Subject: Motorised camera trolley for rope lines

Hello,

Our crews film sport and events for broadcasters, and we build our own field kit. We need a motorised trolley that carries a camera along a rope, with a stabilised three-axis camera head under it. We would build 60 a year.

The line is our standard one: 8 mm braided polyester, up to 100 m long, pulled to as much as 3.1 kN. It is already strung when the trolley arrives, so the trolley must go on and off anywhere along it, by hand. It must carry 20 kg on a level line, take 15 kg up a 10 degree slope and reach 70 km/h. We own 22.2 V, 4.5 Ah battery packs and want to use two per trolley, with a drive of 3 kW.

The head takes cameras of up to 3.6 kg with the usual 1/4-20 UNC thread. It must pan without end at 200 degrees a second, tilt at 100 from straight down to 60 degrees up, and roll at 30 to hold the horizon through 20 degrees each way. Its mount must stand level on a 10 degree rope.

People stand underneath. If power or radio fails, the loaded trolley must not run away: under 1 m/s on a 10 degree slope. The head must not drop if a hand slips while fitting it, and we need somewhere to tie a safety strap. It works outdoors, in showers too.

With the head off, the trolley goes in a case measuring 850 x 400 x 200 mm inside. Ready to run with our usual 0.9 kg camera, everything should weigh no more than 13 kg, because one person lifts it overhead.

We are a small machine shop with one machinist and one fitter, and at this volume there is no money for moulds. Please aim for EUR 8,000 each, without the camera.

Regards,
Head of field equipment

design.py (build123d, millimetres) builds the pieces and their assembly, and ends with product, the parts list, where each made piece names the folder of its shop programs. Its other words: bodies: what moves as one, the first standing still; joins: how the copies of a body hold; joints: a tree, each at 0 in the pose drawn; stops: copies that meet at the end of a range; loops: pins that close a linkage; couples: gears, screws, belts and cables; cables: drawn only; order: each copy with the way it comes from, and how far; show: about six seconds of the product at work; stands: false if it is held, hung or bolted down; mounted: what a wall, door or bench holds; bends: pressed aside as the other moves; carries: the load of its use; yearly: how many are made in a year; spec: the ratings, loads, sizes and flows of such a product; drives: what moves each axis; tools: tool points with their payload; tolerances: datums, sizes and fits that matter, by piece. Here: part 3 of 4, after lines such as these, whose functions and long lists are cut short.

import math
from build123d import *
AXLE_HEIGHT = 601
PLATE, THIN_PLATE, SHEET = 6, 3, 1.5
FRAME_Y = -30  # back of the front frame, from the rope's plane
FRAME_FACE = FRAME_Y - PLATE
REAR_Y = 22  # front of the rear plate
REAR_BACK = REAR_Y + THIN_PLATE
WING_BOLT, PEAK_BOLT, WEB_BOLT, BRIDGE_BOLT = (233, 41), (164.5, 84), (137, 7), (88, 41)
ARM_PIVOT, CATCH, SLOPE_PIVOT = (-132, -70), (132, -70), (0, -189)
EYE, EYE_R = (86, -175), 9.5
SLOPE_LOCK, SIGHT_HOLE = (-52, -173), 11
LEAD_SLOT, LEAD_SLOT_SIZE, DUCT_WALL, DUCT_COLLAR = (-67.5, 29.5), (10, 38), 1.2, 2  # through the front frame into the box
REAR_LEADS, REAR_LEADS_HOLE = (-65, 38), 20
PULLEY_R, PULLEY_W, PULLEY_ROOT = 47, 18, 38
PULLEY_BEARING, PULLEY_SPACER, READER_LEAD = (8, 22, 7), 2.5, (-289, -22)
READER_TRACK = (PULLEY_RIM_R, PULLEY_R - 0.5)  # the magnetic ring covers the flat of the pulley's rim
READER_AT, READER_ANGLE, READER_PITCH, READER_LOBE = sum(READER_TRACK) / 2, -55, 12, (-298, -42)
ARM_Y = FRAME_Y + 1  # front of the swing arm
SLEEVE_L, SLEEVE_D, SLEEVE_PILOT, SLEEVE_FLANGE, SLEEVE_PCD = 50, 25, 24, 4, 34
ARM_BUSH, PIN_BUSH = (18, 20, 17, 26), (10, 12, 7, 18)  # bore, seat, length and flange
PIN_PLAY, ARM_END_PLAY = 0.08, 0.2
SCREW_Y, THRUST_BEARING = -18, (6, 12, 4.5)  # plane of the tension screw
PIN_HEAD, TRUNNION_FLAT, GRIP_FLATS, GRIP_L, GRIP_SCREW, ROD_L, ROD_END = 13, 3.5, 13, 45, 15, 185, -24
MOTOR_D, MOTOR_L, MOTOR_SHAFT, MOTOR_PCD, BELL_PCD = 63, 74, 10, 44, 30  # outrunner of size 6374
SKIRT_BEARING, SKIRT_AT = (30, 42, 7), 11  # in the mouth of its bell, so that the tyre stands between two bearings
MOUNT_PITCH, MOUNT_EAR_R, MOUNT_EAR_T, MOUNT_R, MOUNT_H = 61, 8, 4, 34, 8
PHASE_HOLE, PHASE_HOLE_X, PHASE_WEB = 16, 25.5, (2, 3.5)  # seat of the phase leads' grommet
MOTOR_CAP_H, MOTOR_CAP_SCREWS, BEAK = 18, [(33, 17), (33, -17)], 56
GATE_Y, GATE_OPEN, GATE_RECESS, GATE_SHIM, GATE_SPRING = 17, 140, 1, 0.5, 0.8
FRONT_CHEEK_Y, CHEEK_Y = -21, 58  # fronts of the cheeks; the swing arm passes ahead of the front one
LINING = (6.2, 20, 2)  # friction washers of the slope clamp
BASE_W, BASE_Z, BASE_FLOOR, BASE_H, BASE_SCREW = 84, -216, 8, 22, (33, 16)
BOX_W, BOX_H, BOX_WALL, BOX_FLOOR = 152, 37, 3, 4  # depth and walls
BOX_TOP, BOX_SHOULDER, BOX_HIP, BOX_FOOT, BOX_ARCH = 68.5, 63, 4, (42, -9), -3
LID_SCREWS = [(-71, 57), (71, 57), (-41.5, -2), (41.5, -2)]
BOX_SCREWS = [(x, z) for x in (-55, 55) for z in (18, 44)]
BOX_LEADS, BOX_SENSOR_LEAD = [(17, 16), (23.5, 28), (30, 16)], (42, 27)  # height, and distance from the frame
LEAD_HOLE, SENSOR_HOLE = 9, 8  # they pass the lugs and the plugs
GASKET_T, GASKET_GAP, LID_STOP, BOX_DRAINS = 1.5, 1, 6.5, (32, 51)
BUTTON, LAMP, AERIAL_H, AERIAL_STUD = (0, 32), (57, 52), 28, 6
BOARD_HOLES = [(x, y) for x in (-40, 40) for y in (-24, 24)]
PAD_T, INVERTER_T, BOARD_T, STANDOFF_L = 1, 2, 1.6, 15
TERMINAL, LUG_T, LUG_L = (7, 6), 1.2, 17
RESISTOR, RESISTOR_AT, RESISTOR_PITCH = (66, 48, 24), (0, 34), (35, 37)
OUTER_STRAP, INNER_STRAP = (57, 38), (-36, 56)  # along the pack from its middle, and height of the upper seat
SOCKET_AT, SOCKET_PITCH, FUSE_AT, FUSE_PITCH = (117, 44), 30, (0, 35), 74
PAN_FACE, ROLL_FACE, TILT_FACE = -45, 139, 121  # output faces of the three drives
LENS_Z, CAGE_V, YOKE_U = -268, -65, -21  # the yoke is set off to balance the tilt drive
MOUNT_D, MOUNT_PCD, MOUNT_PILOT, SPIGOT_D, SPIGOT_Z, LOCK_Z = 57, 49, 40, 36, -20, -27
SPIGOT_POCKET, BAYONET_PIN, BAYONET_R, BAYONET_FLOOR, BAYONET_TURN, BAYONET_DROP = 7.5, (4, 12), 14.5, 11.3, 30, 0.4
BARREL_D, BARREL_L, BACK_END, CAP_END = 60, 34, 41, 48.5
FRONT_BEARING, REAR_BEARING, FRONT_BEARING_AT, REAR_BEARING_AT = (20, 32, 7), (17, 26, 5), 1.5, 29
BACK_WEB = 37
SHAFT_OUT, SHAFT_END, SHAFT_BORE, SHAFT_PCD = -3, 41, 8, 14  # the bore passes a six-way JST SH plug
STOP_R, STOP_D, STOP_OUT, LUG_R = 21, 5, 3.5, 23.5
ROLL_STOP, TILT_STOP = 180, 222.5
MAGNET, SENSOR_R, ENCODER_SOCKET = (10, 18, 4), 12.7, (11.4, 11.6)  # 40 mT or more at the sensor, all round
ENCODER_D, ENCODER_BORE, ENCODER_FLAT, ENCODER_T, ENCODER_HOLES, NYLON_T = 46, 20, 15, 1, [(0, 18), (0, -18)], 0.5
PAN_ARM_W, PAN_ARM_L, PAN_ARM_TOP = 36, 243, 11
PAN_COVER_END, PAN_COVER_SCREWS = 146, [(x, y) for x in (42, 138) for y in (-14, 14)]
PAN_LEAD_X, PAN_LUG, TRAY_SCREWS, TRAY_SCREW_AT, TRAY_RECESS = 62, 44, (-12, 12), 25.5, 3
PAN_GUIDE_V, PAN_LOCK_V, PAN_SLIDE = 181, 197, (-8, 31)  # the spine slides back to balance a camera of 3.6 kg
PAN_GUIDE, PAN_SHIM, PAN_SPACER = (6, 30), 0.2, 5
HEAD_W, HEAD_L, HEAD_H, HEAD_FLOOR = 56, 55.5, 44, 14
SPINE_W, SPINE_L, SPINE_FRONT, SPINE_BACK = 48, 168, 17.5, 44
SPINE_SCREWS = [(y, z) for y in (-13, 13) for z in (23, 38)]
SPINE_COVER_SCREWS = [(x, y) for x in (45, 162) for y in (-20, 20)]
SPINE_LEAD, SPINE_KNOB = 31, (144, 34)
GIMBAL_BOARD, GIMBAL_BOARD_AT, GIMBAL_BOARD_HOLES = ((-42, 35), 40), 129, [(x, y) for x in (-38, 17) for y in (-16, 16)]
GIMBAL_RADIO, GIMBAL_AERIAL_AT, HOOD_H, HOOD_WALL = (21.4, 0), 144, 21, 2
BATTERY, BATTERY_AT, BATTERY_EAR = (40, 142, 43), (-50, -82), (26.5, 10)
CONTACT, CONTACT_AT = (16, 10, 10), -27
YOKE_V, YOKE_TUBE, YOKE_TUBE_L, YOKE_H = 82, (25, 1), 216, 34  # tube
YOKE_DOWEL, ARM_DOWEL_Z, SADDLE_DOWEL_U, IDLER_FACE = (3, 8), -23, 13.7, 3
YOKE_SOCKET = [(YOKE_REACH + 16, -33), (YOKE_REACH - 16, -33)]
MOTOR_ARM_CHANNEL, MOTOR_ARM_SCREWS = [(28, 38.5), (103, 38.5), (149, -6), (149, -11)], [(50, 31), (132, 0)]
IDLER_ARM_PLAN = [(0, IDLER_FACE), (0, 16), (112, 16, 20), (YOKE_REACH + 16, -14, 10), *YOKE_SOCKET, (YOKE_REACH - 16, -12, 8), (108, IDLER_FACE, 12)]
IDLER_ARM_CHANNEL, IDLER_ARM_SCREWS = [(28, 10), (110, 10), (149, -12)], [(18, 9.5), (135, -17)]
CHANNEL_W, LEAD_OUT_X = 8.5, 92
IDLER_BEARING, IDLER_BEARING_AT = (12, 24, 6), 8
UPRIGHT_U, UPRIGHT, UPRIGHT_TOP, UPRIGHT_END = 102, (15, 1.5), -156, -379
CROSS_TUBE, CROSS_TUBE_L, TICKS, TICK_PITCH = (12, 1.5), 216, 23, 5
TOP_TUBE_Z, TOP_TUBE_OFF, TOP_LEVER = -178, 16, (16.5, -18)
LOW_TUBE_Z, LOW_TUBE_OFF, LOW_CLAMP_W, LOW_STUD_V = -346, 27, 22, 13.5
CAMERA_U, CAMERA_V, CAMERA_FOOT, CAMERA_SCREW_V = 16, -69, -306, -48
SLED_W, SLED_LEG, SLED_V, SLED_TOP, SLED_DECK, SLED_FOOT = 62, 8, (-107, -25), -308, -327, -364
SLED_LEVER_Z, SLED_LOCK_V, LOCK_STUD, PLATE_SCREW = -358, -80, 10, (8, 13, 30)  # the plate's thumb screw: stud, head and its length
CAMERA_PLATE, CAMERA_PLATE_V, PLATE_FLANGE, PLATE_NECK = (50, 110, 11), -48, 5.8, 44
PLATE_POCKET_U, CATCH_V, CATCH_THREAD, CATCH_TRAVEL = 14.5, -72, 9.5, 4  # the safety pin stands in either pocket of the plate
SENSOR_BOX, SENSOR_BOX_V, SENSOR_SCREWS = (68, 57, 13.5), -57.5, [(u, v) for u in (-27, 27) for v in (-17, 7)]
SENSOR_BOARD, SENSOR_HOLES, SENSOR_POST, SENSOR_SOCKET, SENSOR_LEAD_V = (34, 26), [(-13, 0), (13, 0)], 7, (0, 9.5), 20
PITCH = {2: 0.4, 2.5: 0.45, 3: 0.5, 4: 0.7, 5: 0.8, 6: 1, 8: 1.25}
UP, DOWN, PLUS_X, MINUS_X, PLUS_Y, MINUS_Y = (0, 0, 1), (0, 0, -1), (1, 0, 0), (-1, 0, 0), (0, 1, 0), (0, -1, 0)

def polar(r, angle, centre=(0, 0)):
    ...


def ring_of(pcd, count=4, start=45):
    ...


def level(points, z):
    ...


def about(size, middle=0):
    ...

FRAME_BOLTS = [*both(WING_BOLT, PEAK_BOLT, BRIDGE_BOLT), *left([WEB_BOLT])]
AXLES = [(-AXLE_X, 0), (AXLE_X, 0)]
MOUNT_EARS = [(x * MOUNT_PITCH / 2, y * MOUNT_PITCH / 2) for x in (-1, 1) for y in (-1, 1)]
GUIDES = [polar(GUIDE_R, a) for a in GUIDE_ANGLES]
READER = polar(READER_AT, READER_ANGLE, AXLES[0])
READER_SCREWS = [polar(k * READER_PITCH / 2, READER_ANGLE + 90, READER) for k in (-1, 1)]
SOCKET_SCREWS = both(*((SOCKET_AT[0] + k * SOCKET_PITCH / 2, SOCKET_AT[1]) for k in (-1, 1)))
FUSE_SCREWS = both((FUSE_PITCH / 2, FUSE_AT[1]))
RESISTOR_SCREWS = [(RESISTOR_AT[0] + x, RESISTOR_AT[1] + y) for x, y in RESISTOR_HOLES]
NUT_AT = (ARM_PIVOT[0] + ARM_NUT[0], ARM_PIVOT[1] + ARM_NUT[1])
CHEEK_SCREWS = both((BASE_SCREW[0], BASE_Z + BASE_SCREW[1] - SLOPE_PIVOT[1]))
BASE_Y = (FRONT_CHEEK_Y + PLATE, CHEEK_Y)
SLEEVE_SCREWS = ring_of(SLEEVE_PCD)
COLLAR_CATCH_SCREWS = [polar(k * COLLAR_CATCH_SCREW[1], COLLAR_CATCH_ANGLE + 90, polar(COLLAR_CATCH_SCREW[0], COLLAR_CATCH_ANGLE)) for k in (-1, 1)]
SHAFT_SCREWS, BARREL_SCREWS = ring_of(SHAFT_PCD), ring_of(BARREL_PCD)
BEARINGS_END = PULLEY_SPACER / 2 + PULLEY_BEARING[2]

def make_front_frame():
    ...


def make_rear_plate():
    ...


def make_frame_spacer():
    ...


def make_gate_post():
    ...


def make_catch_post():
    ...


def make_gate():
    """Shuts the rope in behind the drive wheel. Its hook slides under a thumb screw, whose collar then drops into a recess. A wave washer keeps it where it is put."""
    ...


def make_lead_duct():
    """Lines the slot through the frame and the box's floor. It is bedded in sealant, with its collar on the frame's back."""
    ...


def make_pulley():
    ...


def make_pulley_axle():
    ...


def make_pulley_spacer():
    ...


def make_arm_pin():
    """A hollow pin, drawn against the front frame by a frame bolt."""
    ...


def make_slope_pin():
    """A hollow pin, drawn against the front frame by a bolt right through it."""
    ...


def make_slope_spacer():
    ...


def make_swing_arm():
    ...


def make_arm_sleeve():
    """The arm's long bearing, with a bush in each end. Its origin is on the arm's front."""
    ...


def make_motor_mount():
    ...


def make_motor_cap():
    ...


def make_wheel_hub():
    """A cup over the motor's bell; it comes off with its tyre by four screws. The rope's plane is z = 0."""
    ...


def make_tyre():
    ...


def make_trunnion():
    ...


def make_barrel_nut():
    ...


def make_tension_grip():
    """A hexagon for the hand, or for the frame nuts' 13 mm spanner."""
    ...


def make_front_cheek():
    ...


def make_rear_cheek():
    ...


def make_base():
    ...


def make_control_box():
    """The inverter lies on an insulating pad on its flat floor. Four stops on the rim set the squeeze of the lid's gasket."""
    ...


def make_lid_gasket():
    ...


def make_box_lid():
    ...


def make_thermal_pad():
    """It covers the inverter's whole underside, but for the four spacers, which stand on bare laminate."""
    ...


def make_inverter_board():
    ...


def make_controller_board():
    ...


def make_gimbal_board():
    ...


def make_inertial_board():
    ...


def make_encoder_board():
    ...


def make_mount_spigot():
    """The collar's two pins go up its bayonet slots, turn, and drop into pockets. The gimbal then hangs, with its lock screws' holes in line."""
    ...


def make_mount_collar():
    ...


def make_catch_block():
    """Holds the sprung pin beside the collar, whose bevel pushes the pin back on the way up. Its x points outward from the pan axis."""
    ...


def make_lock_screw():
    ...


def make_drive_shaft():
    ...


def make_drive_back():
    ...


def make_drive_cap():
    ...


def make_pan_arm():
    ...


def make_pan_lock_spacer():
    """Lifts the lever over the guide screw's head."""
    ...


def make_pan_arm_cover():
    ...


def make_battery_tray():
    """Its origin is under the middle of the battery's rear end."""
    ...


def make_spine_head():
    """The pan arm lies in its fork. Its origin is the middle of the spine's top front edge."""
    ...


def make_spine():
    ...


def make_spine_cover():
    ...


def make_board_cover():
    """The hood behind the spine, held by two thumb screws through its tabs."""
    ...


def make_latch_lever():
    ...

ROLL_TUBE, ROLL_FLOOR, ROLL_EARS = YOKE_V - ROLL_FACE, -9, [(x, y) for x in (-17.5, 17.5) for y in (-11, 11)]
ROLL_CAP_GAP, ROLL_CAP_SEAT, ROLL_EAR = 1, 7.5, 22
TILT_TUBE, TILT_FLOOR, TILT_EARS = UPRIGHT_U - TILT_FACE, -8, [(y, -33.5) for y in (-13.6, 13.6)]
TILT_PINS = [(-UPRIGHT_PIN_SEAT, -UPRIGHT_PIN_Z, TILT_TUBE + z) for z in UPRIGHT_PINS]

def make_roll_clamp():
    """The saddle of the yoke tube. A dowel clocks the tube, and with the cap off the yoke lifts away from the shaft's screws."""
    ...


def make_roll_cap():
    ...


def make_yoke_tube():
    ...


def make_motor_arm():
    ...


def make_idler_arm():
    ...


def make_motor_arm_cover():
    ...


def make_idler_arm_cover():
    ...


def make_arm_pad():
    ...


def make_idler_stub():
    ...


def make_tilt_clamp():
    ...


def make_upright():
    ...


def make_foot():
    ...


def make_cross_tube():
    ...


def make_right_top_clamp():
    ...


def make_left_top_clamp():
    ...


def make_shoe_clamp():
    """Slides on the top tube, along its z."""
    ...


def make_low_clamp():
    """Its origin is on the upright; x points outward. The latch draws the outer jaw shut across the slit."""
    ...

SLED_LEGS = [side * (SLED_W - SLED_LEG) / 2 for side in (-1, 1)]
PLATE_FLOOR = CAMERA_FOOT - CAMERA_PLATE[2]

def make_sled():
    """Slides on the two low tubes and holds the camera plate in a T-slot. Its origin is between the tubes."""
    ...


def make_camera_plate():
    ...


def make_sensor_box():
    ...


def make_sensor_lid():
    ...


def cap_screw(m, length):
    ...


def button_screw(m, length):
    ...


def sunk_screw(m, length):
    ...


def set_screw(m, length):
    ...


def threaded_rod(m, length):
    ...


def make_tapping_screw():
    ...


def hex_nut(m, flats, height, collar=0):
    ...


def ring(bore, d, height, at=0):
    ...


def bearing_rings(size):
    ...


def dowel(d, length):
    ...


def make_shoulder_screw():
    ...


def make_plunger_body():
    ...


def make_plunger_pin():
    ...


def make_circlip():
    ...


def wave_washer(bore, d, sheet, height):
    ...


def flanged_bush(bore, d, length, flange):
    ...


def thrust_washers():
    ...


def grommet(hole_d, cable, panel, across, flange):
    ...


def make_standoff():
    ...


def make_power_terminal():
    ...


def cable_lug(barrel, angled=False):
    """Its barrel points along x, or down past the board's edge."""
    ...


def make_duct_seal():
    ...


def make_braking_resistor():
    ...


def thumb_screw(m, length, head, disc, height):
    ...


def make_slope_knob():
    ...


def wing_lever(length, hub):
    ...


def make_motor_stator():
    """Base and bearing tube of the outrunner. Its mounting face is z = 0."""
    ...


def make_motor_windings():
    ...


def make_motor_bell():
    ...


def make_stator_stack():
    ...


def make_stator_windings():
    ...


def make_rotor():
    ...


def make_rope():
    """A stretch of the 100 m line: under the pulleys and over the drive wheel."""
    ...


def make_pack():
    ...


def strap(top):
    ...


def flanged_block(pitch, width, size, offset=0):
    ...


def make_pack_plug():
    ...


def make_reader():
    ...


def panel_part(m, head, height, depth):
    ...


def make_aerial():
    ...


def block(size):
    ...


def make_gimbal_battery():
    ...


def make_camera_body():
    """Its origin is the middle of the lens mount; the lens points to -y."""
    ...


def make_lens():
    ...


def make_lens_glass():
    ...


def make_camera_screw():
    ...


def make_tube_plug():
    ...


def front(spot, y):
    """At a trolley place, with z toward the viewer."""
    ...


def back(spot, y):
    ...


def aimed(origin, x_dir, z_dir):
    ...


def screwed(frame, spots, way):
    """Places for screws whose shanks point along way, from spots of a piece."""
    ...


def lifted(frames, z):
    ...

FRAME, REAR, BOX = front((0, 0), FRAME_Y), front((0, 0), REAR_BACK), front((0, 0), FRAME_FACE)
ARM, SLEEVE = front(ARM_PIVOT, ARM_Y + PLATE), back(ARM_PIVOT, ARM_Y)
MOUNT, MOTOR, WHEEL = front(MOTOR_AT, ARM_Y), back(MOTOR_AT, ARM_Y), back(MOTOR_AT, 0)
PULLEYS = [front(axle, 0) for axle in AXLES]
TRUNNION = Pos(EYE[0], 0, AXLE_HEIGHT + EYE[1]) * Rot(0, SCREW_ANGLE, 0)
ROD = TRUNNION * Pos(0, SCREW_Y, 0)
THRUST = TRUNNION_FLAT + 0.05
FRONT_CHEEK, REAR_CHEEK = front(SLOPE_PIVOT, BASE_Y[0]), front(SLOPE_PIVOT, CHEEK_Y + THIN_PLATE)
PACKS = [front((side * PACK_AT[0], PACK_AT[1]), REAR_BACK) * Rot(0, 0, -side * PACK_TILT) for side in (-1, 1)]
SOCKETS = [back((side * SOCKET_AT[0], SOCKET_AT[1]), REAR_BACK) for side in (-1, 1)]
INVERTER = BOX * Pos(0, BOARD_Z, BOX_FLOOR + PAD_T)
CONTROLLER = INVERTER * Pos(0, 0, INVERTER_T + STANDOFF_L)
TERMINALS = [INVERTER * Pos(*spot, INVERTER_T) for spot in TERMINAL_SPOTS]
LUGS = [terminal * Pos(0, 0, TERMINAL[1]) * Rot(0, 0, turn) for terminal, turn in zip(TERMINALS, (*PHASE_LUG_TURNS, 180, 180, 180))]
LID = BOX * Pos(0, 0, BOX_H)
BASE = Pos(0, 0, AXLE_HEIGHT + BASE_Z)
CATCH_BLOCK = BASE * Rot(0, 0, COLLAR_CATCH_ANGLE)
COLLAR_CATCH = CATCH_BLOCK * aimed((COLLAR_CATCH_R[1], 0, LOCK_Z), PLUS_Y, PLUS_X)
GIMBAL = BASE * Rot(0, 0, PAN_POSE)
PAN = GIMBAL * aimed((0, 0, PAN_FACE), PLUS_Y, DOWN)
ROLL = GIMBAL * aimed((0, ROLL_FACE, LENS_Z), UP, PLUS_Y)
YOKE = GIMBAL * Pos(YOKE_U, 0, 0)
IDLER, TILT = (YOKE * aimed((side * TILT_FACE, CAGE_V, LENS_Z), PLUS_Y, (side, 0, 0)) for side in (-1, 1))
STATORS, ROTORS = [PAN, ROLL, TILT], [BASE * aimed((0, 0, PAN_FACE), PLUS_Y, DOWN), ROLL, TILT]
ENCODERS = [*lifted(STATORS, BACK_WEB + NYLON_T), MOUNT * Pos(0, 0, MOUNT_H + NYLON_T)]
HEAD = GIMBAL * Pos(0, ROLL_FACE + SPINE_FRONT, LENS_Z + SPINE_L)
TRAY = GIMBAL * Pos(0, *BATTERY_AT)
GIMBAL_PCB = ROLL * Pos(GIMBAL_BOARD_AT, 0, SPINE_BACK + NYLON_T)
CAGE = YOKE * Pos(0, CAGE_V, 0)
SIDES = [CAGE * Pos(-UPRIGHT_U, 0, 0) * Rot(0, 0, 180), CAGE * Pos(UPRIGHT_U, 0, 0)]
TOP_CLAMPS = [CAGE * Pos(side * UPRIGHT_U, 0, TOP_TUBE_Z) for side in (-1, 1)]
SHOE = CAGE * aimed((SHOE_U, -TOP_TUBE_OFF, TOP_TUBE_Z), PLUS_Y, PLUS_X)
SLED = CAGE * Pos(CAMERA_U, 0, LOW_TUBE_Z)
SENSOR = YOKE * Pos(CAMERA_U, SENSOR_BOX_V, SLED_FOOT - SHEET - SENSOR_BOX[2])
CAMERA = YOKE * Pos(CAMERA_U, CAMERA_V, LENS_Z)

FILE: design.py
ARM_TOP = PAN_FACE - PAN_ARM_TOP
LATCHES = [GIMBAL * Pos(0, PAN_LOCK_V, ARM_TOP + PAN_SPACER + 1) * Rot(0, 0, -50),
           *(CAGE * aimed((side * (UPRIGHT_U + LOW_CLAMP_W / 2 + 1), side * LOW_STUD_V, LOW_TUBE_Z), MINUS_Y, (side, 0, 0)) for side in (-1, 1))]
PAN_GUIDE_SEAT = HEAD * Pos(0, PAN_GUIDE_V - ROLL_FACE - SPINE_FRONT, HEAD_FLOOR)
PLATE_CATCH = YOKE * Pos(CAMERA_U + PLATE_POCKET_U, CATCH_V, SLED_DECK) * Rot(180, 0, 0)
RACES, GRIP = ROD * Pos(0, 0, THRUST + 1.6), ROD * Pos(0, 0, -THRUST - 1.6) * Rot(180, 0, 0)
SLOPE_CLAMP, SLOPE_BOLT = back(SLOPE_LOCK, BASE_Y[0] + LINING[2]), back(SLOPE_PIVOT, CHEEK_Y + THIN_PLATE + ARM_END_PLAY)
GATE_SCREW = back(CATCH, GATE_Y + THIN_PLATE - GATE_RECESS)
LOCKS = [BASE * aimed((0, side * (MOUNT_D / 2 - 1.5), LOCK_Z), PLUS_X, (0, side, 0)) for side in (-1, 1)]
HOOD_ROOF = SPINE_BACK + HOOD_H - HOOD_WALL
BATTERY_EARS = [(side * BATTERY_EAR[0], -BATTERY[1], BATTERY_EAR[1]) for side in (-1, 1)]

AT = {  # the copies of each piece that comes more than once
    "Frame spacer": [back(p, FRAME_Y) for p in FRAME_BOLTS],
    "Frame washer": [back(p, REAR_BACK) for p in (*FRAME_BOLTS, ARM_PIVOT)],
    "Frame bolt": [back(p, REAR_BACK + 1.6) for p in (*FRAME_BOLTS, ARM_PIVOT)],
    "Frame nut": [front(p, FRAME_FACE) for p in (*FRAME_BOLTS, *AXLES, ARM_PIVOT, SLOPE_PIVOT)],
    "Post screw, thread lock": [front(p, FRAME_FACE) for p in (WEB_BOLT, CATCH)],
    "Gate shim": [back(WEB_BOLT, GATE_Y - y) for y in (2 * GATE_SHIM + GATE_SPRING, GATE_SHIM)],
    "Pulley": PULLEYS,
    "Pulley axle": [back(p, FRAME_Y) for p in AXLES],
    "Axle stud, thread lock": [back(p, FRAME_Y + 13) for p in AXLES],
    "Pulley bearing": [p * Pos(0, 0, z) for p in PULLEYS for z in (-BEARINGS_END, PULLEY_SPACER / 2)],
    "Pulley spacer": [p * Pos(0, 0, z) for p in PULLEYS for z in (-PULLEY_SPACER / 2, -BEARINGS_END - PULLEY_SPACER)],
    "Axle nut": [back(p, BEARINGS_END + PULLEY_SPACER) for p in AXLES],
    "Reader screw, thread lock": [back(p, REAR_BACK) for p in READER_SCREWS],
    "Pack": PACKS,
    "Outer strap": [p * Pos(side * OUTER_STRAP[0], 0, 0) for side, p in zip((-1, 1), PACKS)],
    "Inner strap": [p * Pos(side * INNER_STRAP[0], 0, 0) for side, p in zip((-1, 1), PACKS)],
    "Pack socket": SOCKETS,
    "Socket screw, thread lock": [back(p, REAR_BACK + 3) for p in SOCKET_SCREWS + FUSE_SCREWS],
    "Arm bush": [front(ARM_PIVOT, ARM_Y), back(ARM_PIVOT, ARM_Y + SLEEVE_L)],
    "Pin bush": [back(EYE, FRAME_Y), back(NUT_AT, ARM_Y + PLATE)],
    "Sleeve screw, thread lock": screwed(SLEEVE, level(SLEEVE_SCREWS, PLATE + SLEEVE_FLANGE), DOWN),
    "Guide screw, thread lock": screwed(ARM, level(GUIDES, PLATE), DOWN),
    "Mount screw, thread lock": screwed(MOUNT, level(MOUNT_EARS, MOUNT_EAR_T), DOWN),
    "Motor screw, thread lock": screwed(MOUNT, level(ring_of(MOTOR_PCD), MOUNT_H), DOWN),
    "Motor cap screw, thread lock": screwed(MOUNT, level(MOTOR_CAP_SCREWS, MOUNT_H + MOTOR_CAP_H), DOWN),
    "Hub screw, thread lock": screwed(MOTOR, level(ring_of(BELL_PCD), MOTOR_L + 4), DOWN),
    "Thrust washer": [ROD * Pos(0, 0, THRUST), ROD * Pos(0, 0, -THRUST - 1.6)],
    "Thrust nut": [RACES * Pos(0, 0, THRUST_BEARING[2] + 3 * k) for k in (0, 1)],
    "Slope lining": [back(SLOPE_LOCK, y) for y in (FRONT_CHEEK_Y - LINING[2], BASE_Y[0])],
    "Front cheek screw, thread lock": screwed(FRONT_CHEEK, level(CHEEK_SCREWS, PLATE), DOWN),
    "Rear cheek screw, thread lock": screwed(REAR_CHEEK, level(CHEEK_SCREWS, 0), UP),
    "Box screw, thread lock": screwed(FRAME, level(BOX_SCREWS, 0), UP),
    "Lead grommet": screwed(BOX, [(BOX_W / 2, *p) for p in BOX_LEADS], MINUS_X),
    "Sensor grommet": [*screwed(BOX, [(BOX_W / 2, *BOX_SENSOR_LEAD)], MINUS_X), back(READER_LEAD, REAR_BACK)],
    "Resistor screw, thread lock": [front(p, REAR_Y - 3) for p in RESISTOR_SCREWS],
    "Board spacer": [INVERTER * Pos(x, y, -PAD_T) for x, y in BOARD_HOLES],
    "Power terminal": TERMINALS,
    "Phase lug": LUGS[:3],
    "Battery lug": LUGS[4:],
    "Terminal screw, thread lock": lifted(LUGS, LUG_T),
    "Cover grommet": [PAN * Pos(PAN_LEAD_X, 0, BACK_END + SHEET), *screwed(IDLER, [(LEAD_OUT_X, YOKE_H / 2 + SHEET, IDLER_ARM_CHANNEL[0][1])], MINUS_Y)],
    "Standoff": [INVERTER * Pos(x, y, INVERTER_T) for x, y in BOARD_HOLES],
    "Controller screw, thread lock": screwed(CONTROLLER, level(BOARD_HOLES, BOARD_T), DOWN),
    "Lid screw, thread lock": screwed(LID, level(LID_SCREWS, THIN_PLATE), DOWN),
    "Spigot screw, thread lock": screwed(BASE, level(ring_of(MOUNT_PCD), SPIGOT_Z + SPIGOT_POCKET), UP),
    "Catch block screw, thread lock": screwed(BASE, level(COLLAR_CATCH_SCREWS, BASE_FLOOR), DOWN),
    "Lock washer": LOCKS,
    "Lock screw": lifted(LOCKS, 0.5),
    "Bayonet pin": [BASE * aimed((side * BAYONET_R, 0, LOCK_Z), UP, (side, 0, 0)) for side in (-1, 1)],
    "Collar screw, thread lock": screwed(BASE, level(SHAFT_SCREWS, SPIGOT_Z - 15), DOWN),
    "Drive shaft": ROTORS,
    "Drive back": STATORS,
    "Front bearing": lifted(STATORS, FRONT_BEARING_AT),
    "Rear bearing": lifted(STATORS, REAR_BEARING_AT),
    "Wave spring": lifted(STATORS, REAR_BEARING_AT + REAR_BEARING[2]),
    "Drive screw, thread lock": [p for s in STATORS for p in screwed(s, level(BARREL_SCREWS, BACK_END + 2), DOWN)],
    "Encoder magnet": [*lifted(ROTORS, SHAFT_END - MAGNET[2]), MOUNT * Pos(0, 0, MOUNT_H + NYLON_T)],
    "Encoder board": ENCODERS,
    "Board washer": [e * Pos(x, y, -NYLON_T) for e in ENCODERS for x, y in ENCODER_HOLES] + [GIMBAL_PCB * Pos(x, y, -NYLON_T) for x, y in GIMBAL_BOARD_HOLES],
    "Board screw, thread lock": [e * Pos(x, y, ENCODER_T) for e in ENCODERS for x, y in ENCODER_HOLES] + [GIMBAL_PCB * Pos(x, y, BOARD_T) for x, y in GIMBAL_BOARD_HOLES],
    "Stop pin": [ROLL * Pos(*polar(STOP_R, ROLL_STOP), -STOP_OUT), TILT * Pos(*polar(STOP_R, TILT_STOP), -STOP_OUT)],
    "Shaft screw, thread lock": [p for f, z in ((ROLL, ROLL_FLOOR), (TILT, TILT_FLOOR), (IDLER, TILT_FLOOR)) for p in screwed(f, level(SHAFT_SCREWS, z), UP)],
    "Cover screw, thread lock": [*screwed(PAN, level(PAN_COVER_SCREWS, BACK_END + SHEET), DOWN), *screwed(ROLL, level(SPINE_COVER_SCREWS, SPINE_FRONT - SHEET), UP),
                    *screwed(TILT, [(x, -YOKE_H / 2 - SHEET, z) for x, z in MOTOR_ARM_SCREWS], PLUS_Y), *screwed(IDLER, [(x, YOKE_H / 2 + SHEET, z) for x, z in IDLER_ARM_SCREWS], MINUS_Y)],
    "Tray screw, thread lock": screwed(TRAY, [(u, TRAY_RECESS, PAN_FACE - TRAY_SCREW_AT - BATTERY_AT[1]) for u in TRAY_SCREWS], PLUS_Y),
    "Tray insert": screwed(TRAY * Pos(0, 3, 0), BATTERY_EARS, PLUS_Y),
    "Thumb screw": screwed(TRAY, BATTERY_EARS, PLUS_Y) + [screwed(ROLL, [(SPINE_KNOB[0], side * (SPINE_W / 2 + 2), SPINE_KNOB[1])], (0, -side, 0))[0] for side in (-1, 1)],
    "Clamp screw, thread lock": screwed(HEAD, [(y, z - SPINE_FRONT, HEAD_FLOOR - 5) for y, z in SPINE_SCREWS], DOWN) + screwed(ROLL, level(ROLL_EARS, ROLL_TUBE - ROLL_CAP_SEAT), UP),
    "Yoke dowel": [*(arm * aimed((YOKE_SOCKET[0][0], 0, ARM_DOWEL_Z), UP, MINUS_X) for arm in (IDLER, TILT)), ROLL * Pos(0, SADDLE_DOWEL_U, ROLL_TUBE + YOKE_TUBE[0] / 2 - 2)],
    "Latch lever": LATCHES,
    "Latch stud": lifted(LATCHES[1:], 5),
    "Latch washer": lifted(LATCHES[1:], -1),
    "Set screw, thread lock": [*(p for latch in LATCHES for p in screwed(latch, [(-6.5, 0, 2.5)], PLUS_X)), *screwed(GRIP, [(0, -7, GRIP_SCREW)], PLUS_Y)],
    "Tilt clamp": [IDLER, TILT],
    "Tilt clamp screw, thread lock": [p for f in (IDLER, TILT) for p in screwed(f, [(-7, y, z) for y, z in TILT_EARS], PLUS_X)],
    "Upright screw, thread lock": [p for f in (IDLER, TILT) for p in screwed(f, TILT_PINS, PLUS_X)],
    "Upright": lifted(SIDES, LENS_Z),
    "Foot": lifted(SIDES, UPRIGHT_END),
    "Tube plug": lifted(SIDES, UPRIGHT_TOP),
    "Low clamp": lifted(SIDES, LOW_TUBE_Z),
    "Cross tube": [CAGE * aimed((0, v, z), MINUS_Y, PLUS_X) for v, z in ((-TOP_TUBE_OFF, TOP_TUBE_Z), (-LOW_TUBE_OFF, LOW_TUBE_Z), (LOW_TUBE_OFF, LOW_TUBE_Z))],
    "Top lever": [c * aimed((-side * TOP_LEVER[0], -7, TOP_LEVER[1]), DOWN, MINUS_Y) * Rot(0, 0, turn) for c, side, turn in zip(TOP_CLAMPS, (-1, 1), (22, 4))],
    "Sled lever": [SLED * aimed((u, SLED_V[0] - CAGE_V, SLED_LEVER_Z - LOW_TUBE_Z), DOWN, MINUS_Y) * Rot(0, 0, turn) for u, turn in zip(SLED_LEGS, (80, 12))],
    "Sensor box screw, thread lock": screwed(SENSOR, level(SENSOR_SCREWS, 4), UP),
    "Inertial board screw": screwed(SENSOR, level(SENSOR_HOLES, SENSOR_POST + BOARD_T), DOWN),
}
AT.update({f"{name} {part} ring": AT[name] for name in ("Pulley bearing", "Front bearing", "Rear bearing") for part in ("inner", "outer")})
AT.update({"Pack plug": SOCKETS, "Drive cap": STATORS, "Stator stack": STATORS, "Stator windings": STATORS, "Rotor": ROTORS})


def placed(name, piece):
    return [place * piece for place in AT[name]]


if __name__ == "__main__":
    pulley_rings, skirt_rings, thrust_races = bearing_rings(PULLEY_BEARING), bearing_rings(SKIRT_BEARING), thrust_washers()
    front_rings, rear_rings, idler_rings = bearing_rings(FRONT_BEARING), bearing_rings(REAR_BEARING), bearing_rings(IDLER_BEARING)
    lock_nut = hex_nut(8, 13, 6.8, 2.4)
    assembly = Compound(children=[
        Pos(0, 0, AXLE_HEIGHT) * make_rope(),  # Rope-1
        FRAME * make_front_frame(),  # Front frame-1
        REAR * make_rear_plate(),  # Rear plate-1
        *placed("Frame spacer", make_frame_spacer()),  # Frame spacer
        back(LEAD_SLOT, FRAME_Y) * make_lead_duct(),  # Lead duct-1
        back(LEAD_SLOT, FRAME_Y) * make_duct_seal(),  # Duct seal-1
        back(REAR_LEADS, REAR_BACK) * grommet(REAR_LEADS_HOLE, 15, THIN_PLATE, 25, 2),  # Rear grommet-1
        front(RESISTOR_AT, REAR_Y) * make_braking_resistor(),  # Braking resistor-1
        *placed("Resistor screw, thread lock", button_screw(3, 6)),  # Resistor screw, thread lock
        *placed("Frame washer", ring(8.4, 16, 1.6)),  # Frame washer
        *placed("Frame bolt", button_screw(8, 75)),  # Frame bolt
        *placed("Frame nut", lock_nut),  # Frame nut
        back(WEB_BOLT, FRAME_Y) * make_gate_post(),  # Gate post-1
        back(CATCH, FRAME_Y) * make_catch_post(),  # Catch post-1
        *placed("Post screw, thread lock", button_screw(8, 16)),  # Post screw, thread lock
        *placed("Gate shim", ring(10, 16, GATE_SHIM)),  # Gate shim
        back(WEB_BOLT, GATE_Y - GATE_SHIM - GATE_SPRING) * wave_washer(10.2, 16, 0.2, GATE_SPRING),  # Gate spring-1
        front(WEB_BOLT, GATE_Y + THIN_PLATE) * make_gate(),  # Gate-1
        back(WEB_BOLT, GATE_Y + THIN_PLATE) * ring(10.5, 20, 2),  # Gate washer-1
        back(WEB_BOLT, REAR_BACK) * button_screw(6, 12),  # Gate post screw, thread lock-1
        GATE_SCREW * thumb_screw(6, 12, 24, 5, 15),  # Gate thumb screw-1
        *placed("Pulley", make_pulley()),  # Pulley
        *placed("Pulley axle", make_pulley_axle()),  # Pulley axle

        *placed("Axle stud, thread lock", threaded_rod(8, 30)),  # Axle stud, thread lock
        *placed("Pulley bearing", pulley_rings[0]),  # Pulley bearing inner ring
        *placed("Pulley bearing", pulley_rings[1]),  # Pulley bearing outer ring
        *placed("Pulley spacer", make_pulley_spacer()),  # Pulley spacer
        *placed("Axle nut", lock_nut),  # Axle nut
        back(AXLES[0], PULLEY_W / 2) * ring(2 * READER_TRACK[0], 2 * READER_TRACK[1], 1),  # Rope encoder ring-1
        front(READER, REAR_Y) * Rot(0, 0, READER_ANGLE) * make_reader(),  # Rope encoder reader-1
        *placed("Reader screw, thread lock", button_screw(3, 8)),  # Reader screw, thread lock
        *placed("Pack", make_pack()),  # Pack
        *placed("Outer strap", strap(OUTER_STRAP[1])),  # Outer strap
        *placed("Inner strap", strap(INNER_STRAP[1])),  # Inner strap
        *placed("Pack socket", flanged_block(SOCKET_PITCH, 14, (22, 24, 12), 2)),  # Pack socket
        *placed("Pack plug", make_pack_plug()),  # Pack plug
        back(FUSE_AT, REAR_BACK) * flanged_block(FUSE_PITCH, 16, (FUSE_PITCH - 10, 22, 18)),  # Fuse-1
        *placed("Socket screw, thread lock", button_screw(3, 6)),  # Socket screw, thread lock
        BOX * make_control_box(),  # Control box-1
        *placed("Lead grommet", grommet(LEAD_HOLE, 6, BOX_WALL, 11.5, 1.5)),  # Lead grommet
        *placed("Sensor grommet", grommet(SENSOR_HOLE, 5, BOX_WALL, 10.5, 1.5)),  # Sensor grommet
        *placed("Box screw, thread lock", sunk_screw(4, 10)),  # Box screw, thread lock
        INVERTER * Pos(0, 0, -PAD_T) * make_thermal_pad(),  # Thermal pad-1
        *placed("Board spacer", ring(3, 6, PAD_T)),  # Board spacer
        INVERTER * make_inverter_board(),  # Inverter board-1
        *placed("Power terminal", make_power_terminal()),  # Power terminal
        *placed("Phase lug", cable_lug(6)),  # Phase lug
        LUGS[3] * cable_lug(4.5, True),  # Resistor lug-1
        *placed("Battery lug", cable_lug(7, True)),  # Battery lug
        *placed("Terminal screw, thread lock", button_screw(4, 6)),  # Terminal screw, thread lock
        *placed("Standoff", make_standoff()),  # Standoff
        CONTROLLER * make_controller_board(),  # Controller board-1
        *placed("Controller screw, thread lock", button_screw(3, 6)),  # Controller screw, thread lock
        LID * Pos(0, 0, -GASKET_GAP) * make_lid_gasket(),  # Lid gasket-1
        LID * make_box_lid(),  # Box lid-1
        *placed("Lid screw, thread lock", button_screw(4, 10)),  # Lid screw, thread lock
        LID * Pos(*BUTTON, THIN_PLATE) * panel_part(10, 12.5, 2, 11),  # Power button-1
        LID * Pos(*BUTTON, -5) * hex_nut(10, 16, 5),  # Button nut-1
        LID * Pos(*LAMP, THIN_PLATE) * panel_part(8, 11, 2.5, 11),  # Status lamp-1
        LID * Pos(*LAMP, -4) * hex_nut(8, 13, 4),  # Lamp nut-1
        BOX * aimed((0, BOX_TOP, AERIAL_H), PLUS_X, PLUS_Y) * make_aerial(),  # Aerial-1
        back(ARM_PIVOT, FRAME_Y) * make_arm_pin(),  # Arm pin-1
        ARM * make_swing_arm(),  # Swing arm-1
        SLEEVE * make_arm_sleeve(),  # Arm sleeve-1
        *placed("Arm bush", flanged_bush(*ARM_BUSH)),  # Arm bush
        *placed("Sleeve screw, thread lock", button_screw(4, 10)),  # Sleeve screw, thread lock
        *placed("Guide screw, thread lock", cap_screw(5, 6)),  # Guide screw, thread lock
        MOUNT * make_motor_mount(),  # Motor mount-1
        MOUNT * Pos(PHASE_HOLE_X, 0, PHASE_WEB[1]) * grommet(PHASE_HOLE, 12, SHEET, 21, 2),  # Phase grommet-1
        *placed("Mount screw, thread lock", button_screw(6, 10)),  # Mount screw, thread lock
        MOTOR * make_motor_stator(),  # Travel motor stator-1
        MOTOR * make_motor_windings(),  # Travel motor windings-1
        MOTOR * make_motor_bell(),  # Travel motor bell-1
        MOTOR * Pos(0, 0, SKIRT_AT) * skirt_rings[0],  # Skirt bearing inner ring-1
        MOTOR * Pos(0, 0, SKIRT_AT) * skirt_rings[1],  # Skirt bearing outer ring-1
        *placed("Motor screw, thread lock", sunk_screw(4, 16)),  # Motor screw, thread lock
        MOUNT * Pos(0, 0, MOUNT_H) * make_motor_cap(),  # Motor cap-1
        *placed("Motor cap screw, thread lock", button_screw(3, 25)),  # Motor cap screw, thread lock
        WHEEL * make_wheel_hub(),  # Wheel hub-1
        WHEEL * make_tyre(),  # Tyre-1
        *placed("Hub screw, thread lock", sunk_screw(4, 10)),  # Hub screw, thread lock
        *placed("Pin bush", flanged_bush(*PIN_BUSH)),  # Pin bush
        TRUNNION * Pos(0, FRAME_FACE, 0) * Rot(-90, 0, 0) * make_trunnion(),  # Trunnion-1
        TRUNNION * Pos(0, FRAME_FACE + PIN_BUSH[2] + 0.15, 0) * Rot(-90, 0, 180) * make_circlip(),  # Trunnion circlip-1
        TRUNNION * Pos(0, ARM_Y, math.dist(NUT_AT, EYE)) * Rot(-90, 0, 0) * make_barrel_nut(),  # Barrel nut-1
        ROD * Pos(0, 0, ROD_END + ROD_L) * threaded_rod(6, ROD_L),  # Tension screw-1
        *placed("Thrust washer", ring(6.4, 12, 1.6)),  # Thrust washer
        RACES * thrust_races[0],  # Thrust bearing housing washer-1
        RACES * thrust_races[1],  # Thrust bearing shaft washer-1
        *placed("Thrust nut", hex_nut(6, 10, 3)),  # Thrust nut
        GRIP * make_tension_grip(),  # Tension grip-1
        back(SLOPE_PIVOT, FRAME_Y) * make_slope_pin(),  # Slope pin-1
        SLOPE_BOLT * ring(8.4, 24, 2),  # Slope washer-1
        SLOPE_BOLT * Pos(0, 0, 2) * cap_screw(8, 110),  # Slope bolt-1
        back(SLOPE_LOCK, FRAME_Y) * make_slope_spacer(),  # Slope spacer-1
        *placed("Slope lining", ring(*LINING)),  # Slope lining
        SLOPE_CLAMP * ring(6.4, 18, 1.6),  # Knob washer-1
        SLOPE_CLAMP * Pos(0, 0, 1.6) * make_slope_knob(),  # Slope knob-1
        FRONT_CHEEK * make_front_cheek(),  # Front cheek-1
        REAR_CHEEK * make_rear_cheek(),  # Rear cheek-1
        BASE * make_base(),  # Base-1
        *placed("Front cheek screw, thread lock", sunk_screw(5, 16)),  # Front cheek screw, thread lock
        *placed("Rear cheek screw, thread lock", button_screw(5, 12)),  # Rear cheek screw, thread lock
        BASE * make_mount_spigot(),  # Mount spigot-1
        *placed("Spigot screw, thread lock", cap_screw(4, 20)),  # Spigot screw, thread lock
        CATCH_BLOCK * make_catch_block(),  # Catch block-1
        *placed("Catch block screw, thread lock", button_screw(4, 16)),  # Catch block screw, thread lock
        COLLAR_CATCH * make_plunger_body(),  # Collar catch body-1
        COLLAR_CATCH * make_plunger_pin(),  # Collar catch pin-1
        BASE * make_mount_collar(),  # Mount collar-1
        *placed("Bayonet pin", dowel(*BAYONET_PIN)),  # Bayonet pin
        *placed("Lock washer", ring(5.3, 10, 0.5)),  # Lock washer
        *placed("Lock screw", make_lock_screw()),  # Lock screw
        *placed("Collar screw, thread lock", cap_screw(3, 14)),  # Collar screw, thread lock
        *placed("Drive shaft", make_drive_shaft()),  # Drive shaft
        *placed("Stator stack", make_stator_stack()),  # Stator stack
        *placed("Stator windings", make_stator_windings()),  # Stator windings
        *placed("Rotor", make_rotor()),  # Rotor
        *placed("Front bearing", front_rings[0]),  # Front bearing inner ring
        *placed("Front bearing", front_rings[1]),  # Front bearing outer ring
        *placed("Rear bearing", rear_rings[0]),  # Rear bearing inner ring
        *placed("Rear bearing", rear_rings[1]),  # Rear bearing outer ring
        *placed("Wave spring", wave_washer(21.4, 25.6, 0.3, BACK_WEB - 1.5 - REAR_BEARING_AT - REAR_BEARING[2])),  # Wave spring
        *placed("Drive back", make_drive_back()),  # Drive back
        *placed("Drive cap", make_drive_cap()),  # Drive cap
        *placed("Drive screw, thread lock", cap_screw(2.5, 16)),  # Drive screw, thread lock
        *placed("Encoder magnet", ring(*MAGNET)),  # Encoder magnet
        *placed("Encoder board", make_encoder_board()),  # Encoder board
        *placed("Board washer", ring(2.7, 6, NYLON_T)),  # Board washer
        *placed("Board screw, thread lock", button_screw(2.5, 5)),  # Board screw, thread lock
        *placed("Stop pin", dowel(STOP_D, 10)),  # Stop pin
        *placed("Shaft screw, thread lock", cap_screw(3, 12)),  # Shaft screw, thread lock
        PAN * make_pan_arm(),  # Pan arm-1
        PAN * Pos(0, 0, BACK_END) * make_pan_arm_cover(),  # Pan arm cover-1
        *placed("Cover grommet", grommet(5, 3, SHEET, 8, 1.5)),  # Cover grommet
        TRAY * make_battery_tray(),  # Battery tray-1
        *placed("Tray screw, thread lock", button_screw(4, 10)),  # Tray screw, thread lock
        *placed("Tray insert", ring(4, 5, 6, -6)),  # Tray insert
        TRAY * Pos(0, CONTACT_AT, -CONTACT[2]) * block(CONTACT),  # Battery contact-1
        TRAY * make_gimbal_battery(),  # Gimbal battery-1
        *placed("Thumb screw", thumb_screw(4, 8, 16, 3.5, 3.5)),  # Thumb screw
        HEAD * make_spine_head(),  # Spine head-1
        *placed("Clamp screw, thread lock", cap_screw(4, 16)),  # Clamp screw, thread lock
        PAN_GUIDE_SEAT * ring(5, 10, PAN_SHIM),  # Pan guide shim-1
        PAN_GUIDE_SEAT * Pos(0, 0, PAN_SHIM) * make_shoulder_screw(),  # Pan guide screw, thread lock-1
        GIMBAL * Pos(0, PAN_LOCK_V, ARM_TOP) * make_pan_lock_spacer(),  # Pan lock spacer-1
        LATCHES[0] * Pos(0, 0, -1) * ring(5.3, 10, 1),  # Pan lock washer-1
        LATCHES[0] * Pos(0, 0, 5) * threaded_rod(5, 50),  # Pan lock stud-1
        *placed("Latch lever", make_latch_lever()),  # Latch lever
        *placed("Latch stud", threaded_rod(5, 28)),  # Latch stud
        *placed("Latch washer", ring(5.3, 10, 1)),  # Latch washer
        *placed("Set screw, thread lock", set_screw(3, 4)),  # Set screw, thread lock
        ROLL * make_spine(),  # Spine-1
        ROLL * Pos(0, 0, SPINE_FRONT - SHEET) * make_spine_cover(),  # Spine cover-1
        GIMBAL_PCB * make_gimbal_board(),  # Gimbal board-1
        ROLL * Pos(0, 0, SPINE_BACK) * make_board_cover(),  # Board cover-1
        ROLL * Pos(GIMBAL_AERIAL_AT, 0, HOOD_ROOF - 0.5) * block((10, 30, 0.5)),  # Gimbal aerial-1
        *placed("Cover screw, thread lock", button_screw(2.5, 6)),  # Cover screw, thread lock
        ROLL * make_roll_clamp(),  # Roll clamp-1
        ROLL * make_roll_cap(),  # Roll cap-1
        *placed("Yoke dowel", dowel(*YOKE_DOWEL)),  # Yoke dowel
        YOKE * aimed((0, YOKE_V, LENS_Z), PLUS_Y, PLUS_X) * make_yoke_tube(),  # Yoke tube-1
        TILT * make_motor_arm(),  # Motor arm-1
        TILT * Plane.XZ.offset(YOKE_H / 2).location * make_motor_arm_cover(),  # Motor arm cover-1
        IDLER * make_idler_arm(),  # Idler arm-1
        IDLER * Plane.XZ.offset(-YOKE_H / 2 - SHEET).location * make_idler_arm_cover(),  # Idler arm cover-1
        IDLER * Pos(0, 0, IDLER_ARM_PLAN[1][1]) * make_arm_pad(),  # Arm pad-1
        IDLER * make_idler_stub(),  # Idler stub-1
        IDLER * Pos(0, 0, IDLER_BEARING_AT) * idler_rings[0],  # Idler bearing inner ring-1
        IDLER * Pos(0, 0, IDLER_BEARING_AT) * idler_rings[1],  # Idler bearing outer ring-1
        *placed("Tilt clamp", make_tilt_clamp()),  # Tilt clamp
        *placed("Tilt clamp screw, thread lock", cap_screw(3, 14)),  # Tilt clamp screw, thread lock
        *placed("Upright", make_upright()),  # Upright
        *placed("Upright screw, thread lock", cap_screw(2.5, 10)),  # Upright screw, thread lock
        *placed("Foot", make_foot()),  # Foot
        *placed("Tube plug", make_tube_plug()),  # Tube plug
        *placed("Cross tube", make_cross_tube()),  # Cross tube
        TOP_CLAMPS[0] * make_left_top_clamp(),  # Left top clamp-1
        TOP_CLAMPS[1] * make_right_top_clamp(),  # Right top clamp-1
        SHOE * make_shoe_clamp(),  # Shoe clamp-1
        *placed("Low clamp", make_low_clamp()),  # Low clamp
        *placed("Top lever", wing_lever(14, 28)),  # Top lever
        *placed("Sled lever", wing_lever(20, 12)),  # Sled lever
        SHOE * aimed((CROSS_TUBE[0] / 2 + LOCK_STUD, 0, 0), PLUS_Y, PLUS_X) * wing_lever(LOCK_STUD, 12),  # Lock lever-1
        SLED * make_sled(),  # Sled-1
        YOKE * aimed((CAMERA_U + CAMERA_PLATE[0] / 2 + PLATE_SCREW[0], SLED_LOCK_V, PLATE_FLOOR + 3), PLUS_Y, PLUS_X) * thumb_screw(4, *PLATE_SCREW[:2], 18, PLATE_SCREW[2]),  # Plate screw-1
        PLATE_CATCH * make_plunger_body(),  # Plate catch body-1
        PLATE_CATCH * make_plunger_pin(),  # Plate catch pin-1
        YOKE * Pos(CAMERA_U, CAMERA_PLATE_V, PLATE_FLOOR) * make_camera_plate(),  # Camera plate-1
        SENSOR * make_sensor_box(),  # Sensor box-1
        SENSOR * Pos(0, 0, SENSOR_BOX[2]) * make_sensor_lid(),  # Sensor lid-1
        SENSOR * Pos(0, 0, SENSOR_POST) * make_inertial_board(),  # Inertial board-1
        *placed("Inertial board screw", make_tapping_screw()),  # Inertial board screw
        *placed("Sensor box screw, thread lock", cap_screw(3, 16)),  # Sensor box screw, thread lock
        CAMERA * make_camera_body(),  # Camera body-1
        CAMERA * Rot(90, 0, 0) * make_lens(),  # Camera lens-1
        CAMERA * Rot(90, 0, 0) * make_lens_glass(),  # Camera lens glass-1
        YOKE * Pos(CAMERA_U, CAMERA_SCREW_V, PLATE_FLOOR + 6) * Rot(180, 0, 0) * make_camera_screw(),  # Camera screw-1
    ])


# ---- The product
def copies(*names):
    return [f"{name}-{k + 1}" for name in names for k in range(len(AT.get(name, [0])))]


def some(name, *numbers):
    return [f"{name}-{k}" for k in numbers]


def nth(k, *names):
    return [f"{name}-{k}" for name in names]


def point(frame, *spot):
    return [round(v, 4) for v in (frame * Pos(*spot)).position]


def along(frame, way):
    return [round(v, 6) for v in (frame * Pos(*way)).position - frame.position]


def made(material, finish, *names, **more):
    return {name: {"folder": name.lower().replace(" ", "_"), "material": material, "finish": finish, **more} for name in names}


def standard(size, *names, finish="stainless steel"):
    return {name: {"bought": size, "finish": finish} for name in names}


def unit(sold_as, material, finish, grams, **more):
    return {"bought": sold_as, "material": material, "finish": finish, "grams": grams, **more}


def thread(male, m, start, end, pitch=None):
    return {"male": male, "d": m, "pitch": pitch or PITCH[m], "from": list(start), "to": list(end)}


def stud_of(m, length, pitch=None):
    return [thread(True, m, (0, 0, 0), (0, 0, -length), pitch)]


def tapped(m, spots, span):
    return [thread(False, m, (*p, span[0]), (*p, span[1])) for p in spots]


ALLOY, SHEET_ALLOY, STAINLESS, ACETAL = "aluminium 6061-T6", "aluminium 5052-H32", "stainless steel 303", "acetal (POM)"
BLACK, BLACK_STEEL, RED = "black anodised", "blackened steel", "red anodised"
TRAVEL_MOTOR = "brushless outrunner motor 6374, 100 KV, 3 kW, 44.4 V, 80 A, shaft 10, with skirt bearing 6806"
GIMBAL_MOTOR = "frameless torque motor 50 x 14, bore 26, 0.42 N m, gimbal winding 5.6 ohm, 14.4 V, 1.2 A"
PACK_PLUG, ROPE_ENCODER = "anti-spark plug and panel socket XT90-S, 90 A", "magnetic ring encoder, 88 x 93 ring with Hall reader, 3.3 V"
CAMERA_SET = "mirrorless camera, Micro Four Thirds, with 12-35 mm lens"
PLUNGER = "index plunger M6, pin 3, travel 4, no rest position"

PIECES = {
    **made(ALLOY, BLACK, "Front frame", "Rear plate", "Frame spacer", "Gate post", "Catch post", "Gate", "Swing arm", "Arm sleeve", "Arm pin", "Slope pin", "Slope spacer", "Motor mount", "Front cheek",
        "Rear cheek", "Base", "Catch block", "Control box"),
    **made(ALLOY, "aluminium", "Pulley", "Pulley spacer", "Wheel hub", "Drive shaft", "Idler stub"),
    **made(STAINLESS, "stainless steel", "Pulley axle", "Trunnion", "Tension grip"),
    **made(ACETAL, "#4a4a4c plastic", "Motor cap"),
    **made(ALLOY, "dark grey anodised", "Box lid"),
    **made("foam", "black foam", "Lid gasket"),
    **made("TPU", "black rubber", "Tyre"),
    **made("silicone", "grey rubber", "Thermal pad"),
    **made("FR4", "green", "Inverter board", "Controller board", "Gimbal board", "Encoder board", "Inertial board"),
    **made("brass C360", "brass", "Barrel nut", threads=[thread(False, 6, *((0, y, SCREW_Y - ARM_Y) for y in about(PIN_BUSH[0])))]),
    **made("brass C360", "brass", "Lock screw", threads=stud_of(5, 16)),
    **made(ALLOY, BLACK, "Mount spigot", threads=[thread(False, 5, (0, side * SPIGOT_D / 2, LOCK_Z), (0, side * 8, LOCK_Z)) for side in (-1, 1)]),
    **made(ALLOY, BLACK, "Mount collar", "Drive back", "Drive cap", "Pan arm", "Pan lock spacer", "Spine head", "Spine", "Roll clamp", "Roll cap", "Yoke tube", "Motor arm", "Idler arm", "Tilt clamp",
           "Upright", "Cross tube", "Left top clamp", "Right top clamp", "Shoe clamp", "Low clamp", "Foot", "Sled", "Camera plate"),
    **made(SHEET_ALLOY, BLACK, "Pan arm cover", "Spine cover", "Motor arm cover", "Idler arm cover", "Sensor lid"),
    **made(ALLOY, RED, "Latch lever"),
    **made("PA12", "black plastic", "Lead duct", "Battery tray", "Board cover", "Arm pad", "Sensor box"),
    **standard("ISO7380 M8x75", "Frame bolt"), **standard("ISO7089 M8", "Frame washer"), **standard("ISO7380 M8x16", "Post screw, thread lock"), **standard("ISO7040 M8", "Frame nut", "Axle nut"),
    **standard("ISO7380 M6x12", "Gate post screw, thread lock"), **standard("ISO7380 M6x10", "Mount screw, thread lock"), **standard("ISO7089 M10", "Gate washer"),
    **standard("ISO7380 M5x12", "Rear cheek screw, thread lock"), **standard("ISO10642 M5x16", "Front cheek screw, thread lock"),
    **standard("ISO4762 M5x6", "Guide screw, thread lock"), **standard("ISO4762 M8x110", "Slope bolt"), **standard("ROD M8x30", "Axle stud, thread lock"),
    **standard("ISO7380 M4x10", "Lid screw, thread lock", "Tray screw, thread lock", "Sleeve screw, thread lock"), **standard("ISO10642 M4x10", "Box screw, thread lock", "Hub screw, thread lock"),
    **standard("ISO10642 M4x16", "Motor screw, thread lock"), **standard("ISO7380 M4x16", "Catch block screw, thread lock"),
    **standard("ISO7380 M3x6", "Socket screw, thread lock", "Controller screw, thread lock", "Resistor screw, thread lock"), **standard("ISO7380 M3x8", "Reader screw, thread lock"),
    **standard("ISO7380 M3x25", "Motor cap screw, thread lock"), **standard("ISO7380 M4x6", "Terminal screw, thread lock"),
    **standard("ROD M6x185", "Tension screw"), **standard("ISO7089 M6", "Thrust washer"), **standard("ISO4035 M6", "Thrust nut"),
    **standard("ISO4035 M10x0.75", "Button nut"), **standard("ISO4035 M8x0.75", "Lamp nut"),  # the panel nuts that come with button and lamp
    **standard("ISO4762 M4x20", "Spigot screw, thread lock"), **standard("ISO4762 M4x16", "Clamp screw, thread lock", finish=BLACK_STEEL),
    **standard("ISO4762 M3x14", "Collar screw, thread lock", "Tilt clamp screw, thread lock"), **standard("ISO4762 M3x12", "Shaft screw, thread lock"), **standard("ISO4762 M2.5x10", "Upright screw, thread lock"),
    **standard("ISO4762 M3x16", "Sensor box screw, thread lock", finish=BLACK_STEEL), **standard("ISO4762 M2.5x16", "Drive screw, thread lock", finish=BLACK_STEEL),
    **standard("ISO7380 M2.5x6", "Cover screw, thread lock"), **standard("ISO7380 M2.5x5", "Board screw, thread lock"), **standard("NYLON M2.5", "Board washer", finish="white plastic"),
    **standard("ISO7089 M5", "Pan lock washer", "Latch washer"), **standard("ROD M5x50", "Pan lock stud"), **standard("ROD M5x28", "Latch stud"),
    **standard("ISO2338 4x12", "Bayonet pin"), **standard("ISO2338 3x8", "Yoke dowel"),
    **standard("DIN137 M5", "Lock washer"), **standard("ISO4026 M3x4", "Set screw, thread lock"),
    **standard("ISO2338 5x10", "Stop pin"), **standard("INSERT M4x6", "Tray insert", finish="brass"), **standard("TAPPING 2.2x6.5", "Inertial board screw"),
    **{f"{name} bearing {part} ring": {"bought": f"BEARING {size}"} for name,
        size in (("Pulley", 608), ("Front", 6804), ("Rear", 6803), ("Idler", 6901)) for part in ("inner", "outer")},
    "Rope": unit("braided polyester rope 8 mm", "polyester rope", "black fabric", 56, flexible=True),
    "Gate thumb screw": unit("knurled thumb screw M6 x 12, with collar and locking patch, head 24 x 15", "stainless steel", "stainless steel", 28.2, threads=stud_of(6, 12)),
    "Thumb screw": unit("knurled thumb screw M4 x 8, low, with locking patch, head 16 x 3.5", "steel", BLACK_STEEL, 6, threads=stud_of(4, 8)),
    "Slope knob": unit("star knob 40 with steel collar and stud M6 x 25", "PA6 on steel", "black plastic", 27, threads=stud_of(6, 25)),
    "Top lever": unit("wing lever with long collar and stud M4 x 14", "aluminium on steel", RED, 7, threads=stud_of(4, 14)),
    "Sled lever": unit("wing lever with stud M4 x 20", "aluminium on steel", RED, 6, threads=stud_of(4, 20)),
    "Lock lever": unit("wing lever with stud M4 x 10", "aluminium on steel", RED, 5, threads=stud_of(4, LOCK_STUD)),
    "Plate screw": unit("tall knurled thumb screw M4 x 8, with locking patch, head 13 x 30", "aluminium on stainless steel", BLACK, 9, threads=stud_of(4, PLATE_SCREW[0])),
    "Plate catch body": unit(PLUNGER, "stainless steel", "stainless steel", 3, threads=stud_of(6, CATCH_THREAD)),
    "Plate catch pin": unit(PLUNGER, "stainless steel pin with a pa6 knob", "black plastic", 2),
    "Collar catch body": unit(PLUNGER, "stainless steel", "stainless steel", 3, threads=stud_of(6, CATCH_THREAD)),
    "Collar catch pin": unit(PLUNGER, "stainless steel pin with a pa6 knob", "black plastic", 2),
    "Pan guide screw, thread lock": unit("shoulder screw 6 x 30, M5, ISO 7379, stainless", "stainless steel", "stainless steel", 10.4, threads=[thread(True, 5, (0, 0, -2.4), (0, 0, -9.5))]),
    "Pan guide shim": unit("shim ring 5 x 10 x 0.2, stainless, DIN 988", "stainless steel", "stainless steel", 0.09),
    "Camera screw": unit("camera screw 1/4-20 UNC x 10, slotted", "stainless steel", "stainless steel", 5.5, threads=stud_of(6.35, 10, 1.27)),
    "Standoff": unit("board standoff M3 x 15, male-female, brass", "brass", "brass", 3.3, threads=[*stud_of(3, 6), *tapped(3, [(0, 0)], (STANDOFF_L, STANDOFF_L - 7))]),
    "Trunnion circlip": unit("shaft circlip DIN 471 10 x 1, groove 9.6 x 1.1", "spring steel", "blackened spring steel", 0.427, flexible=True),
    "Lead grommet": unit("rubber grommet for a 9 mm hole, 9 x 6, 3 mm panel", "rubber", "black rubber", 0.4, flexible=True),
    "Sensor grommet": unit("split rubber grommet for an 8 mm hole, 8 x 5, 3 mm panel", "rubber", "black rubber", 0.35, flexible=True),
    "Rear grommet": unit("rubber grommet for a 20 mm hole, 20 x 15, 3 mm panel", "rubber", "black rubber", 2.17, flexible=True),
    "Duct seal": unit("polyurethane sealant, filled in round the leads", "polyurethane rubber", "black rubber", 1.3),
    "Board spacer": unit("shim ring 3 x 6 x 1, stainless, DIN 988", "stainless steel", "stainless steel", 0.167),
    "Power terminal": unit("solder-in screw terminal M4, 7 x 7, 50 A lasting", "tinned brass", "tin", 2, threads=tapped(4, [(0, 0)], (TERMINAL[1], 0))),
    "Phase lug": unit("tube cable lug M4, 6 mm2", "tinned copper", "tin", 2.2),
    "Resistor lug": unit("tube cable lug M4, 2.5 mm2, angled 90 degrees", "tinned copper", "tin", 2),
    "Battery lug": unit("tube cable lug M4, 10 mm2, angled 90 degrees", "tinned copper", "tin", 3.3),
    "Braking resistor": unit("braking resistor 1 ohm, 100 W lasting, 5 kJ in one stop, in an aluminium case", "wire in ceramic and aluminium", "aluminium", 115),
    "Cover grommet": unit("cable grommet, hole 5, bore 3, panel 1.5", "rubber EPDM", "black rubber", 0.19, flexible=True),
    "Phase grommet": unit("rubber grommet for a 16 mm hole, 16 x 12, 1.5 mm panel", "rubber", "black rubber", 1.38, flexible=True),
    "Tube plug": unit("ribbed end plug for round tube 15 x 1.5", "polyethylene", "black plastic", 0.9),
    "Arm bush": unit("flanged plain bush 18 x 20 x 17, flange 26, plastic", "filled pa6 with solid lubricant", "dark grey plastic", 1.79),
    "Pin bush": unit("flanged composite bush 10 x 12 x 7, flange 18", "mild steel strip with sintered bronze and PTFE lining", "tin-plated steel", 2.87),
    **{f"Thrust bearing {race} washer": unit("thrust ball bearing F6-12M, 6 x 12 x 4.5", "stainless steel 440C", "stainless steel", 1.1) for race in ("housing", "shaft")},
    "Gate shim": unit("shim ring 10 x 16 x 0.5, stainless, DIN 988", "stainless steel", "stainless steel", 0.481),
    "Gate spring": unit("wave spring washer 10 x 16 x 0.2, for 10 mm shaft, 30 N", "stainless spring steel", "stainless steel", 0.187, flexible=True),
    "Slope lining": unit("friction washer 6.2 x 20 x 2, moulded brake lining, friction 0.4", "phenolic friction lining", "dark grey plastic", 1.1),
    "Slope washer": unit("large washer ISO7093 M8, 24 x 2, stainless", "stainless steel", "stainless steel", 6.23),
    "Knob washer": unit("large washer ISO7093 M6, 18 x 1.6, stainless", "stainless steel", "stainless steel", 2.79),
    "Wave spring": unit("wave spring washer for bearing 6000, 25.6 x 21.4 x 0.3, 40 N", "spring steel", "bright steel", 0.365, flexible=True),  # a 6803 has the same 26 mm seat
    "Travel motor stator": unit(TRAVEL_MOTOR, "aluminium", BLACK, 130, threads=tapped(4, ring_of(MOTOR_PCD), (0, 10))),
    "Travel motor windings": unit(TRAVEL_MOTOR, "copper on laminated silicon steel", "copper", 406),
    **{f"Skirt bearing {part} ring": unit(TRAVEL_MOTOR, "bearing steel", "steel", grams) for part, grams in (("inner", 8), ("outer", 16))},
    "Travel motor bell": unit(TRAVEL_MOTOR, "steel with neodymium magnets", BLACK_STEEL, 340, threads=tapped(4, ring_of(BELL_PCD), (MOTOR_L, MOTOR_L - 6.5))),
    "Stator stack": unit(GIMBAL_MOTOR, "laminated silicon steel", "steel", 69.3),
    "Stator windings": unit(GIMBAL_MOTOR, "copper, potted", "copper", 43),
    "Rotor": unit(GIMBAL_MOTOR, "steel ring with neodymium magnets", "nickel", 48.8),
    "Encoder magnet": unit("encoder ring magnet 18 x 10 x 4, magnetised across, neodymium N45", "neodymium magnet", "nickel", 5.3),
    "Rope encoder ring": unit(ROPE_ENCODER, "ferrite in rubber", "dark grey plastic", 2.6),
    "Rope encoder reader": unit(ROPE_ENCODER, "PA6", "black plastic", 5, threads=tapped(3, [(0, k * READER_PITCH / 2) for k in (-1, 1)], (0, 7))),
    "Pack": unit("lithium battery 6S 22.2 V 4.5 Ah 60C in a hard case, with protection and thermistor", "cells in ABS", "#2c2c2e plastic", 700),
    "Outer strap": unit("hook-and-loop strap 20 x 250", "nylon webbing", "black fabric", 5, flexible=True),
    "Inner strap": unit("hook-and-loop strap 20 x 300", "nylon webbing", "black fabric", 6, flexible=True),
    "Pack socket": unit(PACK_PLUG, "PA6 with brass contacts", "black plastic", 12),
    "Pack plug": unit(PACK_PLUG, "PA6 with brass contacts", "black plastic", 8),
    "Fuse": unit("bolt-down fuse 80 A 58 V in its holder", "PA6 with copper", "black plastic", 35),
